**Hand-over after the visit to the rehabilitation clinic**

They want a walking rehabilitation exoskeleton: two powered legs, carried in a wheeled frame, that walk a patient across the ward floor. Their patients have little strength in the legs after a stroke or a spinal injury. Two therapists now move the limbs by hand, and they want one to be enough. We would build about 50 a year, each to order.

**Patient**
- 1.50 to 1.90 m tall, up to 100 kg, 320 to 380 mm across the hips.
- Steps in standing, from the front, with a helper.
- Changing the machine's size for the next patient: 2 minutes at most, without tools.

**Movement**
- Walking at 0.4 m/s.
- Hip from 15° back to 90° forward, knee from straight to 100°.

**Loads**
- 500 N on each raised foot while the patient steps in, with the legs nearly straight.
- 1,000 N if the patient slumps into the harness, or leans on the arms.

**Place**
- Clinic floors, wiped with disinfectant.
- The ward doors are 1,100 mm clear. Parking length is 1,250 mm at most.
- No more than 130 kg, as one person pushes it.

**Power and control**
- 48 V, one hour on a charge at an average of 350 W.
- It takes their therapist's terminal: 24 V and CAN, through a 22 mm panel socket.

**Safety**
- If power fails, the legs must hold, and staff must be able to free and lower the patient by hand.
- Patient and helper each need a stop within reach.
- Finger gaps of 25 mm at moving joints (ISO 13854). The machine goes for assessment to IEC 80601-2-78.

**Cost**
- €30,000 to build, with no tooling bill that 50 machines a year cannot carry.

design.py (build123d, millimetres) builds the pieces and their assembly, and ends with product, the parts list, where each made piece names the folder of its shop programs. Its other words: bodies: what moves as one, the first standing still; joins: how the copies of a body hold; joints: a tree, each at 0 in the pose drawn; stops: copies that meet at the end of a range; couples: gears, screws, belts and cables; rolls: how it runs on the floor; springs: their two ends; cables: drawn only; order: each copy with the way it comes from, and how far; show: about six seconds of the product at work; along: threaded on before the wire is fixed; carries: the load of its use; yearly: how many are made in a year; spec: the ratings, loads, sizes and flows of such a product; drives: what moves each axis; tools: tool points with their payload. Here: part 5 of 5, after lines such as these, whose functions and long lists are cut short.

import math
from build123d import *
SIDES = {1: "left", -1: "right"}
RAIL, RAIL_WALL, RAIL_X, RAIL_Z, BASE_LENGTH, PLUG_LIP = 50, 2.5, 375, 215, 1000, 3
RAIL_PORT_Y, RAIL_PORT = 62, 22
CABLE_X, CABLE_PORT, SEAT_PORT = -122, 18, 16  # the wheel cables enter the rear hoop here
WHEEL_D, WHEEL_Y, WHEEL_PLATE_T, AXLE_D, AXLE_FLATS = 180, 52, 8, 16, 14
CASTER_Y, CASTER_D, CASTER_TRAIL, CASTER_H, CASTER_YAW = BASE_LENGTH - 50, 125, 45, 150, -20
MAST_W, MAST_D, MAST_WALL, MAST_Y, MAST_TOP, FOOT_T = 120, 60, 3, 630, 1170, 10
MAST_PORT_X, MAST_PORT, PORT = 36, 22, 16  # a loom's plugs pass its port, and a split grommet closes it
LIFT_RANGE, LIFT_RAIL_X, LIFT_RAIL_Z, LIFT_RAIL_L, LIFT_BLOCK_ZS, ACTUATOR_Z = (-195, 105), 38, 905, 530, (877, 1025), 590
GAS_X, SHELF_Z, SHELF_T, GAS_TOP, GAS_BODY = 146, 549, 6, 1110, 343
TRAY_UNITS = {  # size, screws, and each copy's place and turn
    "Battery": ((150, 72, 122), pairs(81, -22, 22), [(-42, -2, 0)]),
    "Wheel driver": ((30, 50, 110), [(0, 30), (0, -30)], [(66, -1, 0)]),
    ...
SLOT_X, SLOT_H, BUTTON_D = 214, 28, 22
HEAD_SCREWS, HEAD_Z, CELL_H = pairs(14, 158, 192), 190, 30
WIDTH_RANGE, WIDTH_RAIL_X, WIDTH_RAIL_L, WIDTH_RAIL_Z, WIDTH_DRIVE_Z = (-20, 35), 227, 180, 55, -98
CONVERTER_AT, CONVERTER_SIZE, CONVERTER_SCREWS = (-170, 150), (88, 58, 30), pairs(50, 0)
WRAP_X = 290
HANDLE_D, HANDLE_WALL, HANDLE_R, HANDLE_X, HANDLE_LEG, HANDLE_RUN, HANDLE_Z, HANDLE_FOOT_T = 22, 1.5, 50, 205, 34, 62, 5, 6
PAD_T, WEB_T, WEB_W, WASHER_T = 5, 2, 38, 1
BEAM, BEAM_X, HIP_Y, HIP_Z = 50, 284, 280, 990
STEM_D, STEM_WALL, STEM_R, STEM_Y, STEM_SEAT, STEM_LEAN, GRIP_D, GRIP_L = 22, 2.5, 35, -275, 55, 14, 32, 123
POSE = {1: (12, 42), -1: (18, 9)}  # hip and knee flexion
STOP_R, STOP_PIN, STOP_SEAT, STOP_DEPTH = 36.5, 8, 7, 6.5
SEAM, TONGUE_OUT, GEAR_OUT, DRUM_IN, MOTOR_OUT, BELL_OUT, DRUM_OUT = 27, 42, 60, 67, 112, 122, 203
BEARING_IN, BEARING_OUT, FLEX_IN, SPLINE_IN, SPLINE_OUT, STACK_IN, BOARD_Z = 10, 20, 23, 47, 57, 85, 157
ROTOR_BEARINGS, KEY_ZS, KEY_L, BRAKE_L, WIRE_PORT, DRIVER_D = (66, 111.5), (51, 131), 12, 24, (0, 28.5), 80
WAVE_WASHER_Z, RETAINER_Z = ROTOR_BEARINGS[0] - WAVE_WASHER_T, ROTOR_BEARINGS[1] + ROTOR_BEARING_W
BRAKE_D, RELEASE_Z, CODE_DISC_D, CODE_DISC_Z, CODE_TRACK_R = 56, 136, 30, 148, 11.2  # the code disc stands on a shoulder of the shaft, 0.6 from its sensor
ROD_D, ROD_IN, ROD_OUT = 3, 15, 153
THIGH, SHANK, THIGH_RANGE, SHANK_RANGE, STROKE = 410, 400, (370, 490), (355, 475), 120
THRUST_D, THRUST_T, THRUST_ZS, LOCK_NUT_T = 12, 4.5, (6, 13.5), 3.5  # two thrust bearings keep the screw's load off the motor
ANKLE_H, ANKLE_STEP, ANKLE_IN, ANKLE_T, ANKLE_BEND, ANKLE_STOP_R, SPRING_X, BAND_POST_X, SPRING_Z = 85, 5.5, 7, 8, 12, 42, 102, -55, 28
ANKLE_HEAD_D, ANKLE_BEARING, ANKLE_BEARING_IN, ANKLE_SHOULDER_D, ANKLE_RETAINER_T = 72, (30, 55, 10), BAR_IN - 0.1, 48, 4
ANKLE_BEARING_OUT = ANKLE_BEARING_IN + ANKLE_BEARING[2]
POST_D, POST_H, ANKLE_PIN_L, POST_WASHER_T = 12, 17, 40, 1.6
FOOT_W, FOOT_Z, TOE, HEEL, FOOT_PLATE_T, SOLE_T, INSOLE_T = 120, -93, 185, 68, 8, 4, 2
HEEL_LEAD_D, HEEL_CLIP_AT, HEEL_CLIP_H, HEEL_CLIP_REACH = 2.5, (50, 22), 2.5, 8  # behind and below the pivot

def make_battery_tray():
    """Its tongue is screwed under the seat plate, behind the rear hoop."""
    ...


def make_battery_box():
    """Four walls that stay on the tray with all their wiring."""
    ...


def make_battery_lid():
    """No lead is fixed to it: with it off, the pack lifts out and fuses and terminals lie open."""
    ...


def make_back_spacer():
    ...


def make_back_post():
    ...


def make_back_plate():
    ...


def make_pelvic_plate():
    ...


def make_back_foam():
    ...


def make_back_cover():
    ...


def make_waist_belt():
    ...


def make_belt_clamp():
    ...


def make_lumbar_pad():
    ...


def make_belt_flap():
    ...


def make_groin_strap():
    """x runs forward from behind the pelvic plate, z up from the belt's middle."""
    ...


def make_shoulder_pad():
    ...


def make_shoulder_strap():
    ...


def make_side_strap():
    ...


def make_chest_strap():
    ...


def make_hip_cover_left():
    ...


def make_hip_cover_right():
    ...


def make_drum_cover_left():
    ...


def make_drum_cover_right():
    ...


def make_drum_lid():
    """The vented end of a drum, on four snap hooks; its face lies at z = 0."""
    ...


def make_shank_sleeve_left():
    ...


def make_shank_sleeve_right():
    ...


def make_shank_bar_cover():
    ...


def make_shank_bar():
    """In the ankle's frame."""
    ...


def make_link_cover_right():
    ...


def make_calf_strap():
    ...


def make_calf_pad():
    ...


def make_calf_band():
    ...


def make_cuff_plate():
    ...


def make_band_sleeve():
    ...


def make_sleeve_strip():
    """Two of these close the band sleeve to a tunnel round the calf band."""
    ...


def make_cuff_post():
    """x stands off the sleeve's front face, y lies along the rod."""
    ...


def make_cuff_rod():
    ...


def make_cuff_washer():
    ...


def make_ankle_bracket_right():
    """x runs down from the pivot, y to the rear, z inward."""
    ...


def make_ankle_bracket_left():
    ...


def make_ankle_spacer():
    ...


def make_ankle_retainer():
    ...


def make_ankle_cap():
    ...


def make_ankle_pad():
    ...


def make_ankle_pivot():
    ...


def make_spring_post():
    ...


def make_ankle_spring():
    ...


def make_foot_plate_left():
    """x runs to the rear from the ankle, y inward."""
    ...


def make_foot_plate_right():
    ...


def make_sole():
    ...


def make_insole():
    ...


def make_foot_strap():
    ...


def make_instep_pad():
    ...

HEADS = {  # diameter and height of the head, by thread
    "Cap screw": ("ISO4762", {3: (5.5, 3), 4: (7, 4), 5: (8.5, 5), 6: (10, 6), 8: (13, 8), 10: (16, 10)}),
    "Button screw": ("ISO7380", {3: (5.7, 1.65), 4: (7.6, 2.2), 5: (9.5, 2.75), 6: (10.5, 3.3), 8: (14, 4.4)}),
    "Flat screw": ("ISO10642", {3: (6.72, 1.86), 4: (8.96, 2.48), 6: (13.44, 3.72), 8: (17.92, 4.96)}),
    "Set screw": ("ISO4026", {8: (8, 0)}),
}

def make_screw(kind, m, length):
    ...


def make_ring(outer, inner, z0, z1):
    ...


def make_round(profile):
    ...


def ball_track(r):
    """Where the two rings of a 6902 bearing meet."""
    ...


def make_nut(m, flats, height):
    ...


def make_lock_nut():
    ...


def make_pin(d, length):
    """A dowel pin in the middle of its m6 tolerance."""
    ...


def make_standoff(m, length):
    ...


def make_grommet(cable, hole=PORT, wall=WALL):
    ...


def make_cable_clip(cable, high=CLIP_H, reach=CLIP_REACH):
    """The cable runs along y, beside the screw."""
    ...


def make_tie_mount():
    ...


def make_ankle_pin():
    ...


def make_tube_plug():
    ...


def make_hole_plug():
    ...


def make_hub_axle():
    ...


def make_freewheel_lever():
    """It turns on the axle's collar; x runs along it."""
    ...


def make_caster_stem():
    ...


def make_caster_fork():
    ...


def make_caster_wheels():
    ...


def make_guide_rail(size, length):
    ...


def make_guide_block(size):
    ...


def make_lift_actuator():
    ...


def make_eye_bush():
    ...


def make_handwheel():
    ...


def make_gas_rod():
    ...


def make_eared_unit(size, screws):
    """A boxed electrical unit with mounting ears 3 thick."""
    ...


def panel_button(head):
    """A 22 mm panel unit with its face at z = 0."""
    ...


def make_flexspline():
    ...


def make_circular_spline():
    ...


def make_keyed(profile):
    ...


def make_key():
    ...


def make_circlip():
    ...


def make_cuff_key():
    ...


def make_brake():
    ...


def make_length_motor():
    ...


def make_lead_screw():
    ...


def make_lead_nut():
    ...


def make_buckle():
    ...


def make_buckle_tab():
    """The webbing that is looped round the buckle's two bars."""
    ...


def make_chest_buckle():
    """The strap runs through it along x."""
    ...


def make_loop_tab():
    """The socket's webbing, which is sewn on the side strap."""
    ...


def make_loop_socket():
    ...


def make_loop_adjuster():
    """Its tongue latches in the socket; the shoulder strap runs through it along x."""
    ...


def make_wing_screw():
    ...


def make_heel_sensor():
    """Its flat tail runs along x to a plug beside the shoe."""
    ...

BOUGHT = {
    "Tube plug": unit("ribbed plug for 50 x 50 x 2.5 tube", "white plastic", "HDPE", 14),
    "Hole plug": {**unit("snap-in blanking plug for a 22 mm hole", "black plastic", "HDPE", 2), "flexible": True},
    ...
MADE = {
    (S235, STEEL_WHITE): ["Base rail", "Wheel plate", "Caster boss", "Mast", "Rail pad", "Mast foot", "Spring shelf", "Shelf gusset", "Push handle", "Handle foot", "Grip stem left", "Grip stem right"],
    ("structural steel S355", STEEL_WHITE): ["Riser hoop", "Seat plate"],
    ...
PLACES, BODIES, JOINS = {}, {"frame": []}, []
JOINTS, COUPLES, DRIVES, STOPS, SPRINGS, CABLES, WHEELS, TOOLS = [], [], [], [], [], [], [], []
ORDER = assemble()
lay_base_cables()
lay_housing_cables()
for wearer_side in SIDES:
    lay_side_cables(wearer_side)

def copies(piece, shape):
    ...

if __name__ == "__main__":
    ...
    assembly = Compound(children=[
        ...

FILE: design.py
        *copies("Shank sleeve left", make_shank_sleeve_left()),  # Shank sleeve left
        *copies("Shank sleeve right", make_shank_sleeve_right()),  # Shank sleeve right
        *copies("Shank bar", make_shank_bar()),  # Shank bar
        *copies("Shank bar cover", make_shank_bar_cover()),  # Shank bar cover
        *copies("Cuff post", make_cuff_post()),  # Cuff post
        *copies("Cuff rod", make_cuff_rod()),  # Cuff rod
        *copies("Cuff washer", make_cuff_washer()),  # Cuff washer
        *copies("Cuff plate", make_cuff_plate()),  # Cuff plate
        *copies("Calf band", make_calf_band()),  # Calf band
        *copies("Calf pad", make_calf_pad()),  # Calf pad
        *copies("Calf strap", make_calf_strap()),  # Calf strap
        *copies("Sleeve strip", make_sleeve_strip()),  # Sleeve strip
        *copies("Band sleeve", make_band_sleeve()),  # Band sleeve
        *copies("Ankle bracket left", make_ankle_bracket_left()),  # Ankle bracket left
        *copies("Ankle spacer", make_ankle_spacer()),  # Ankle spacer
        *copies("Foot plate left", make_foot_plate_left()),  # Foot plate left
        *copies("Insole", make_insole()),  # Insole
        *copies("Foot strap", make_foot_strap()),  # Foot strap
        *copies("Instep pad", make_instep_pad()),  # Instep pad
        *copies("Sole", make_sole()),  # Sole
        *copies("Ankle retainer", make_ankle_retainer()),  # Ankle retainer
        *copies("Ankle cap", make_ankle_cap()),  # Ankle cap
        *copies("Ankle pivot", make_ankle_pivot()),  # Ankle pivot
        *copies("Spring post", make_spring_post()),  # Spring post
        *copies("Ankle spring", make_ankle_spring()),  # Ankle spring
        *copies("Ankle pad", make_ankle_pad()),  # Ankle pad
        *copies("Drum cover left", make_drum_cover_left()),  # Drum cover left
        *copies("Link cover right", make_link_cover_right()),  # Link cover right
        *copies("Ankle bracket right", make_ankle_bracket_right()),  # Ankle bracket right
        *copies("Foot plate right", make_foot_plate_right()),  # Foot plate right
        *copies("Drum cover right", make_drum_cover_right()),  # Drum cover right
        *copies("Hip cover left", make_hip_cover_left()),  # Hip cover left
        *copies("Hip cover right", make_hip_cover_right()),  # Hip cover right
        *copies("Drum lid", make_drum_lid()),  # Drum lid
        *copies("Back spacer", make_back_spacer()),  # Back spacer
        *copies("Back post", make_back_post()),  # Back post
        *copies("Back plate", make_back_plate()),  # Back plate
        *copies("Pelvic plate", make_pelvic_plate()),  # Pelvic plate
        *copies("Waist belt", make_waist_belt()),  # Waist belt
        *copies("Belt clamp", make_belt_clamp()),  # Belt clamp
        *copies("Lumbar pad", make_lumbar_pad()),  # Lumbar pad
        *copies("Belt flap", make_belt_flap()),  # Belt flap
        *copies("Groin strap", make_groin_strap()),  # Groin strap
        *copies("Back cover", make_back_cover()),  # Back cover
        *copies("Shoulder strap", make_shoulder_strap()),  # Shoulder strap
        *copies("Side strap", make_side_strap()),  # Side strap
        *copies("Shoulder pad", make_shoulder_pad()),  # Shoulder pad
        *copies("Chest strap", make_chest_strap()),  # Chest strap
        *copies("Back foam", make_back_foam()),  # Back foam
        *copies("Battery tray", make_battery_tray()),  # Battery tray
        *copies("Battery box", make_battery_box()),  # Battery box
        *copies("Battery lid", make_battery_lid()),  # Battery lid
        *copies("Tube plug", make_tube_plug()),  # Tube plug
        *copies("Hole plug", make_hole_plug()),  # Hole plug
        *copies("Rail grommet", make_grommet(17, RAIL_PORT, RAIL_WALL)),  # Rail grommet
        *copies("Hub axle", make_hub_axle()),  # Hub axle
        *copies("Freewheel lever", make_freewheel_lever()),  # Freewheel lever
        *copies("Wheel hub", make_round([(10.05, -10), (68, -10), (66, -7), (30, -5), (24, -4.1), (10.05, -4.1)])),  # Wheel hub
        *copies("Tyre", make_round([(0, -58), (9, -58), (12, -56), (58, -55), (66, -60), (WHEEL_D / 2, -60, 11), (WHEEL_D / 2, -10, 11), (10.05, -10), (10.05, -40.1), (0, -40.1)])),  # Tyre
        *copies("Axle nut", make_nut(16, 24, 8)),  # Axle nut
        *copies("Insert", make_ring(5, 4, -6, 0)),  # Insert
        *copies("Caster stem", make_caster_stem()),  # Caster stem
        *copies("Caster fork", make_caster_fork()),  # Caster fork
        *copies("Caster wheels", make_caster_wheels()),  # Caster wheels
        *copies("Caster cap", make_round([(0, 39), (CASTER_D / 2 - 11, 39), (CASTER_D / 2 - 11, 42.5), (CASTER_D / 2 - 16, 43), (CASTER_D / 2 - 18, 41.5), (0, 43)])),  # Caster cap
        *copies("Lift actuator", make_lift_actuator()),  # Lift actuator
        *copies("Lift rod", make_round([(0, -370), (15, -370), (15, 0), (6, 0), (6, 10), (0, 10)])),  # Lift rod
        *copies("Actuator nut", make_lock_nut()),  # Actuator nut
        *copies("Mast grommet", make_grommet(6, MAST_PORT, MAST_WALL)),  # Mast grommet
        *copies("Eye bush", make_eye_bush()),  # Eye bush
        *copies("Lowering wheel", make_handwheel()),  # Lowering wheel
        *copies("Load cell", make_round([(6, 0), (20, 0), (20, CELL_H), (5, CELL_H), (5, CELL_H - 15), (0, CELL_H - 15), (0, 12), (6, 12)])),  # Load cell
        *copies("Lift rail", make_guide_rail(20, LIFT_RAIL_L)),  # Lift rail
        *copies("Lift block", make_guide_block(20)),  # Lift block
        *copies("Gas spring rod", make_gas_rod()),  # Gas spring rod
        *copies("Gas spring tube", make_round([(7.05, -GAS_BODY), (14, -GAS_BODY), (14, 0), (4, 0), (4, -13), (0, -13), (0, -14), (7.05, -14)])),  # Gas spring tube
        *copies("Width rail", make_guide_rail(15, WIDTH_RAIL_L)),  # Width rail
        *copies("Width block", make_guide_block(15)),  # Width block
        *copies("Length motor", make_length_motor()),  # Length motor
        *copies("Lead screw", make_lead_screw()),  # Lead screw
        *copies("Lead nut", make_lead_nut()),  # Lead nut
        *copies("Thrust bearing", make_ring(THRUST_D, 6.1, 0, THRUST_T)),  # Thrust bearing
        *copies("Screw lock nut", make_ring(11, 6, 0, LOCK_NUT_T)),  # Screw lock nut
        *copies("Converter", make_eared_unit(CONVERTER_SIZE, CONVERTER_SCREWS)),  # Converter
        *copies("Cable clip 12", make_cable_clip(12)),  # Cable clip 12
        *copies("Cable clip 8", make_cable_clip(8)),  # Cable clip 8
        *copies("Heel lead clip", make_cable_clip(HEEL_LEAD_D, HEEL_CLIP_H, HEEL_CLIP_REACH)),  # Heel lead clip
        *copies("Tie mount", make_tie_mount()),  # Tie mount
        *copies("Control standoff", make_standoff(3, 10)),  # Control standoff
        *copies("Washer", make_ring(10, 5.3, 0, WASHER_T)),  # Washer
        *copies("Strap washer", make_ring(15, 5.3, 0, WASHER_T)),  # Strap washer
        *copies("Post washer", make_ring(18, 6.4, 0, POST_WASHER_T)),  # Post washer
        *copies("Lift button", panel_button([(13, 0), (13, 7), (15, 7), (15, 19, 5), (0, 20)])),  # Lift button
        *copies("Button nut", make_ring(28, BUTTON_D, 0, 5)),  # Button nut
        *copies("Grip", make_round([(STEM_D / 2 - 0.3, 0), (GRIP_D / 2, 0, 2), (GRIP_D / 2, GRIP_L, 2), (STEM_D / 2 - 0.3, GRIP_L)])),  # Grip
        *copies("Grip button", make_round([(0, -24), (STEM_D / 2 - STEM_WALL - 0.1, -24), (STEM_D / 2 - STEM_WALL - 0.1, 0), (13, 0), (13, 5), (10.5, 6), (10.5, 9), (14, 10), (14, 17, 3), (0, 18)])),  # Grip button
        *copies("Grommet 10", make_grommet(10)),  # Grommet 10
        *copies("Stop button", panel_button([(14, 0), (14, 12), (20, 12), (20, 24, 6), (0, 26)])),  # Stop button
        *copies("Terminal socket", panel_button([(14, 0), (14, 7), (0, 8)])),  # Terminal socket
        *copies("Handle wrap", make_ring(HANDLE_D + 4, HANDLE_D + 0.04, -WRAP_X, WRAP_X)),  # Handle wrap
        *copies("Output seal", make_ring(58, 50, 1, 5)),  # Output seal
        *copies("Stop pin", make_pin(STOP_PIN, 14)),  # Stop pin
        *copies("Ankle pin", make_ankle_pin()),  # Ankle pin
        *copies("Bracket dowel", make_pin(4, 8)),  # Bracket dowel
        *copies("Output bearing outer", make_ring(70, 57.1, BEARING_IN, BEARING_OUT)),  # Output bearing outer
        *copies("Output bearing inner", make_ring(57, 45, BEARING_IN, BEARING_OUT)),  # Output bearing inner
        *copies("Ankle bearing outer", make_ring(ANKLE_BEARING[1], 41.6, ANKLE_BEARING_IN, ANKLE_BEARING_OUT)),  # Ankle bearing outer
        *copies("Ankle bearing inner", make_ring(41.5, ANKLE_BEARING[0], ANKLE_BEARING_IN, ANKLE_BEARING_OUT)),  # Ankle bearing inner
        *copies("Hub dowel", make_pin(5, 12)),  # Hub dowel
        *copies("Flexspline", make_flexspline()),  # Flexspline
        *copies("Tongue dowel", make_pin(6, 20)),  # Tongue dowel
        *copies("Circular spline", make_circular_spline()),  # Circular spline
        *copies("Rotor", make_ring(41, 20, STACK_IN, STACK_IN + 15)),  # Rotor
        *copies("Rotor bearing inner", make_round([(7.5, 0), *ball_track(9.6), (7.5, 7)])),  # Rotor bearing inner
        *copies("Rotor bearing outer", make_round([(14, 0), *ball_track(9.65), (14, 7)])),  # Rotor bearing outer

        *copies("Rod bush", make_ring(4.96, ROD_D + 0.06, ROD_OUT - 5, ROD_OUT - 1)),  # Rod bush
        *copies("Key", make_key()),  # Key
        *copies("Cuff key", make_cuff_key()),  # Cuff key
        *copies("Stator", make_round([(22, STACK_IN - 5), (32, STACK_IN - 5), (32, STACK_IN), (34, STACK_IN), (34, STACK_IN + 14), (32, STACK_IN + 14), (32, STACK_IN + 19), (22, STACK_IN + 19), (21, STACK_IN + 14), (21, STACK_IN)])),  # Stator
        *copies("Wave generator", make_keyed([(6, 38.4), (13, 38.4), (13, SPLINE_IN), (30.95, SPLINE_IN), (30.95, SPLINE_OUT), (13, SPLINE_OUT), (13, 60), (6, 60)])),  # Wave generator
        *copies("Wave washer", make_ring(27.6, 23, WAVE_WASHER_Z, ROTOR_BEARINGS[0])),  # Wave washer
        *copies("Circlip", make_circlip()),  # Circlip
        *copies("Brake hub", make_keyed([(6, BELL_OUT + 1), (12, BELL_OUT + 1), (12, BELL_OUT + 17), (6, BELL_OUT + 17)])),  # Brake hub
        *copies("Brake", make_brake()),  # Brake
        *copies("Release lever", make_round([(0, -8), (2.5, -8), (2.5, 0), (3, 0), (3, 28), (7, 28, 2), (7, 42, 4), (0, 42)])),  # Release lever
        *copies("Ring magnet", make_round([(5, CODE_DISC_Z), (9, CODE_DISC_Z), (9, ROD_OUT), (CODE_DISC_D / 2, ROD_OUT), (CODE_DISC_D / 2, BOARD_Z - 1.5), (5, BOARD_Z - 1.5)])),  # Ring magnet
        *copies("Output magnet", make_ring(4, 0, 0, 2)),  # Output magnet
        *copies("Board standoff", make_standoff(3, BOARD_Z - BELL_OUT)),  # Board standoff
        *copies("Grommet 12", make_grommet(12)),  # Grommet 12
        *copies("Buckle", make_buckle()),  # Buckle
        *copies("Buckle tab", make_buckle_tab()),  # Buckle tab
        *copies("Chest buckle", make_chest_buckle()),  # Chest buckle
        *copies("Loop socket", make_loop_socket()),  # Loop socket
        *copies("Loop tab", make_loop_tab()),  # Loop tab
        *copies("Loop adjuster", make_loop_adjuster()),  # Loop adjuster
        *copies("Grommet 3", make_grommet(3)),  # Grommet 3
        *copies("Wing screw", make_wing_screw()),  # Wing screw
        *copies("Heel sensor", make_heel_sensor()),  # Heel sensor
        *copies("Cable bush", make_round([(6.8, 1.5), (10, 1.5), (10, 0), (SEAT_PORT / 2 + 0.1, 0), (SEAT_PORT / 2 + 0.1, -14), (6.8, -14)])),  # Cable bush
        *copies("Battery", make_eared_unit(*TRAY_UNITS["Battery"][:2])),  # Battery
        *copies("Wheel driver", make_eared_unit(*TRAY_UNITS["Wheel driver"][:2])),  # Wheel driver
        *copies("Contactor", make_eared_unit(*TRAY_UNITS["Contactor"][:2])),  # Contactor
        *copies("Fuse block", make_eared_unit(*TRAY_UNITS["Fuse block"][:2])),  # Fuse block
        *copies("Brake chopper", make_eared_unit(*TRAY_UNITS["Brake chopper"][:2])),  # Brake chopper
        *copies("Precharge module", make_eared_unit(*TRAY_UNITS["Precharge module"][:2])),  # Precharge module
        *copies("Charge fuse", make_eared_unit(*TRAY_UNITS["Charge fuse"][:2])),  # Charge fuse
        *copies("Main switch", panel_button([(14, 0), (14, 4), (10, 5), (10, 9), (0, 9)])),  # Main switch
        *copies("Charging socket", panel_button([(14, 0), (14, 7), (0, 8)])),  # Charging socket
        *copies("Button screw M3x6", make_screw("Button screw", 3, 6)),  # Button screw M3x6
        *copies("Button screw M3x8", make_screw("Button screw", 3, 8)),  # Button screw M3x8
        *copies("Button screw M3x10", make_screw("Button screw", 3, 10)),  # Button screw M3x10
        *copies("Button screw M4x8", make_screw("Button screw", 4, 8)),  # Button screw M4x8
        *copies("Button screw M4x10", make_screw("Button screw", 4, 10)),  # Button screw M4x10
        *copies("Button screw M4x12", make_screw("Button screw", 4, 12)),  # Button screw M4x12
        *copies("Button screw M4x14", make_screw("Button screw", 4, 14)),  # Button screw M4x14
        *copies("Button screw M5x8", make_screw("Button screw", 5, 8)),  # Button screw M5x8
        *copies("Button screw M5x10", make_screw("Button screw", 5, 10)),  # Button screw M5x10
        *copies("Button screw M5x12", make_screw("Button screw", 5, 12)),  # Button screw M5x12
        *copies("Button screw M5x20", make_screw("Button screw", 5, 20)),  # Button screw M5x20
        *copies("Button screw M6x12", make_screw("Button screw", 6, 12)),  # Button screw M6x12
        *copies("Button screw M6x20", make_screw("Button screw", 6, 20)),  # Button screw M6x20
        *copies("Button screw M6x25", make_screw("Button screw", 6, 25)),  # Button screw M6x25
        *copies("Cap screw M3x10", make_screw("Cap screw", 3, 10)),  # Cap screw M3x10
        *copies("Cap screw M3x20", make_screw("Cap screw", 3, 20)),  # Cap screw M3x20
        *copies("Cap screw M3x25", make_screw("Cap screw", 3, 25)),  # Cap screw M3x25
        *copies("Cap screw M3x30", make_screw("Cap screw", 3, 30)),  # Cap screw M3x30
        *copies("Cap screw M4x10", make_screw("Cap screw", 4, 10)),  # Cap screw M4x10
        *copies("Cap screw M4x16", make_screw("Cap screw", 4, 16)),  # Cap screw M4x16
        *copies("Cap screw M4x30", make_screw("Cap screw", 4, 30)),  # Cap screw M4x30
        *copies("Cap screw M4x35", make_screw("Cap screw", 4, 35)),  # Cap screw M4x35
        *copies("Cap screw M4x40", make_screw("Cap screw", 4, 40)),  # Cap screw M4x40
        *copies("Cap screw M4x45", make_screw("Cap screw", 4, 45)),  # Cap screw M4x45
        *copies("Cap screw M4x50", make_screw("Cap screw", 4, 50)),  # Cap screw M4x50
        *copies("Cap screw M4x80", make_screw("Cap screw", 4, 80)),  # Cap screw M4x80
        *copies("Cap screw M5x12", make_screw("Cap screw", 5, 12)),  # Cap screw M5x12
        *copies("Cap screw M5x18", make_screw("Cap screw", 5, 18)),  # Cap screw M5x18
        *copies("Cap screw M6x14", make_screw("Cap screw", 6, 14)),  # Cap screw M6x14
        *copies("Cap screw M6x16", make_screw("Cap screw", 6, 16)),  # Cap screw M6x16
        *copies("Cap screw M6x20", make_screw("Cap screw", 6, 20)),  # Cap screw M6x20
        *copies("Cap screw M6x30", make_screw("Cap screw", 6, 30)),  # Cap screw M6x30
        *copies("Cap screw M6x40", make_screw("Cap screw", 6, 40)),  # Cap screw M6x40
        *copies("Cap screw M6x60", make_screw("Cap screw", 6, 60)),  # Cap screw M6x60
        *copies("Cap screw M8x30", make_screw("Cap screw", 8, 30)),  # Cap screw M8x30
        *copies("Cap screw M8x40", make_screw("Cap screw", 8, 40)),  # Cap screw M8x40
        *copies("Cap screw M8x45", make_screw("Cap screw", 8, 45)),  # Cap screw M8x45
        *copies("Cap screw M10x20", make_screw("Cap screw", 10, 20)),  # Cap screw M10x20
        *copies("Cap screw M10x30", make_screw("Cap screw", 10, 30)),  # Cap screw M10x30
        *copies("Cap screw M10x50", make_screw("Cap screw", 10, 50)),  # Cap screw M10x50
        *copies("Cap screw M10x80", make_screw("Cap screw", 10, 80)),  # Cap screw M10x80
        *copies("Flat screw M3x8", make_screw("Flat screw", 3, 8)),  # Flat screw M3x8
        *copies("Flat screw M3x12", make_screw("Flat screw", 3, 12)),  # Flat screw M3x12
        *copies("Flat screw M4x10", make_screw("Flat screw", 4, 10)),  # Flat screw M4x10
        *copies("Flat screw M4x12", make_screw("Flat screw", 4, 12)),  # Flat screw M4x12
        *copies("Flat screw M4x14", make_screw("Flat screw", 4, 14)),  # Flat screw M4x14
        *copies("Flat screw M6x25", make_screw("Flat screw", 6, 25)),  # Flat screw M6x25
        *copies("Flat screw M6x30", make_screw("Flat screw", 6, 30)),  # Flat screw M6x30
        *copies("Flat screw M8x16", make_screw("Flat screw", 8, 16)),  # Flat screw M8x16
        *copies("Flat screw M8x20", make_screw("Flat screw", 8, 20)),  # Flat screw M8x20
        *copies("Flat screw M8x30", make_screw("Flat screw", 8, 30)),  # Flat screw M8x30
        *copies("Flat screw M8x60", make_screw("Flat screw", 8, 60)),  # Flat screw M8x60
        *copies("Set screw M8x12", make_screw("Set screw", 8, 12)),  # Set screw M8x12
    ])


# The gait: the hips stay at one height, and a standing foot stays on the floor, so that the wearer's weight goes through its plate and not through the drives
WALK_Z, STRIDE, STRIDE_SECONDS, STRIKE_AT, SOLE_GIVE = 890, 1080, 2.4, 225, 0.5
STANCE_TILTS = [12, 6, 0, 0, 0, 0, 0, 0, 0, -2, -5, -9, -14, -25, -40]  # the sole to the floor, from heel strike to toe-off
SWING = [(6, 53, 7), (14, 60, 11), (21, 62, 15), (27, 59, 17), (31, 53, 17), (33, 44, 14), (32, 33, 10), (29, 22, 7), (24, 13, 4)]  # hip, knee and ankle
PHASES = len(STANCE_TILTS) + len(SWING)


def standing_leg(ahead, tilt):
    """Hip, knee and ankle for a foot that, laid flat, has its ankle that far ahead of the hip, and rocks on its heel or toe."""
    edge, high = (3 - HEEL if tilt > 0 else TOE), ANKLE_H + FOOT_PLATE_T + SOLE_T
    ankle = Vector(ahead + edge, -WALK_Z) + Vector(-edge, high).rotate(Axis.Z, tilt)
    reach = ankle.length
    knee = 180 - math.degrees(math.acos((THIGH ** 2 + SHANK ** 2 - reach ** 2) / (2 * THIGH * SHANK)))
    hip = math.degrees(math.atan2(ankle.X, -ankle.Y) + math.acos((THIGH ** 2 + reach ** 2 - SHANK ** 2) / (2 * THIGH * reach)))
    return hip, knee, tilt + knee - hip


def walking_leg(phase):
    """Hip, knee and ankle that many phases after heel strike."""
    if phase >= len(STANCE_TILTS):
        return SWING[int(phase) - len(STANCE_TILTS)]
    return standing_leg(STRIKE_AT - phase * STRIDE / PHASES, (STANCE_TILTS[math.floor(phase)] + STANCE_TILTS[math.ceil(phase)]) / 2)


def walking_legs(phase):
    angles = {-1: walking_leg(phase % PHASES), 1: walking_leg((phase + PHASES / 2) % PHASES)}
    return {f"{side} {joint}": round(angle - drawn, 2) for s, side in SIDES.items() for joint, angle, drawn in zip(("hip", "knee", "ankle"), angles[s], (*POSE[s], 0))}


def gait():
    fit = {f"{side} {axis}": change for side in SIDES.values() for axis, change in (("width", 35), ("thigh length", 60), ("shank length", 60))}
    phase = first = PHASES / 4
    moves = [{"move": {**fit, "lift": 95}, "seconds": 0.9}, {"move": {**dict.fromkeys(fit, 0), "lift": WALK_Z + SOLE_GIVE - HIP_Z, **walking_legs(first)}, "seconds": 0.9}]
    while phase < first + 2 * PHASES:
        step = 0.5 if phase % (PHASES / 2) < 2 else 1  # finer while both feet stand
        phase += step
        moves.append({"move": {"roll": (phase - first) * STRIDE / PHASES, **walking_legs(phase)}, "seconds": round(step * STRIDE_SECONDS / PHASES, 2), "steady": True})
    return moves


def depth(body):
    """How many joints lie between the frame and a body."""
    return next((1 + depth(joint["on"]) for joint in JOINTS if joint["moves"] == body), 0)


def screw_entry(name):
    kind, _, size = name.rpartition(" ")
    return {"bought": f"{HEADS[kind][0]} {size}"}


product = {
    "name": "Walking rehabilitation exoskeleton in a wheeled frame",
    "yearly": 50,
    "pieces": {
        **{name: {"folder": name.lower().replace(" ", "_"), "material": material, "finish": finish} for (material, finish), names in MADE.items() for name in names},
        **BOUGHT,
        **{name: screw_entry(name) for name in PLACES if name.rpartition(" ")[0] in HEADS},
    },
    "bodies": BODIES,
    "joins": JOINS,
    "joints": sorted(JOINTS, key=lambda joint: depth(joint["moves"])),
    "couples": COUPLES,
    "drives": DRIVES,
    "stops": STOPS,
    "springs": SPRINGS,
    "cables": CABLES,
    "tools": TOOLS,
    "rolls": {"along": [0, -1, 0], "wheels": WHEELS},
    "order": ORDER,
    "show": gait(),
    "carries": [{"on": ["Pad board-1", "Pad board-2", "Back plate-1", "Pelvic plate-1"], "newtons": 1000}],  # a wearer of 100 kg
    "spec": {
        "grams": 103000,
        "volts": 48, "watts": 350, "run_hours": 1,
        "loads": [
            *({"on": f"Foot plate {side}-1", "newtons": 500, "way": [0, 0, -1]} for side in SIDES.values()),  # half the wearer on a lifted foot, which the brakes hold
            *({"on": plate, "newtons": 1000, "way": [0, 0, -1]} for plate in ("Back plate-1", "Pelvic plate-1")),  # the wearer slumps into the shoulder loops or the belt
        ],
    },
}
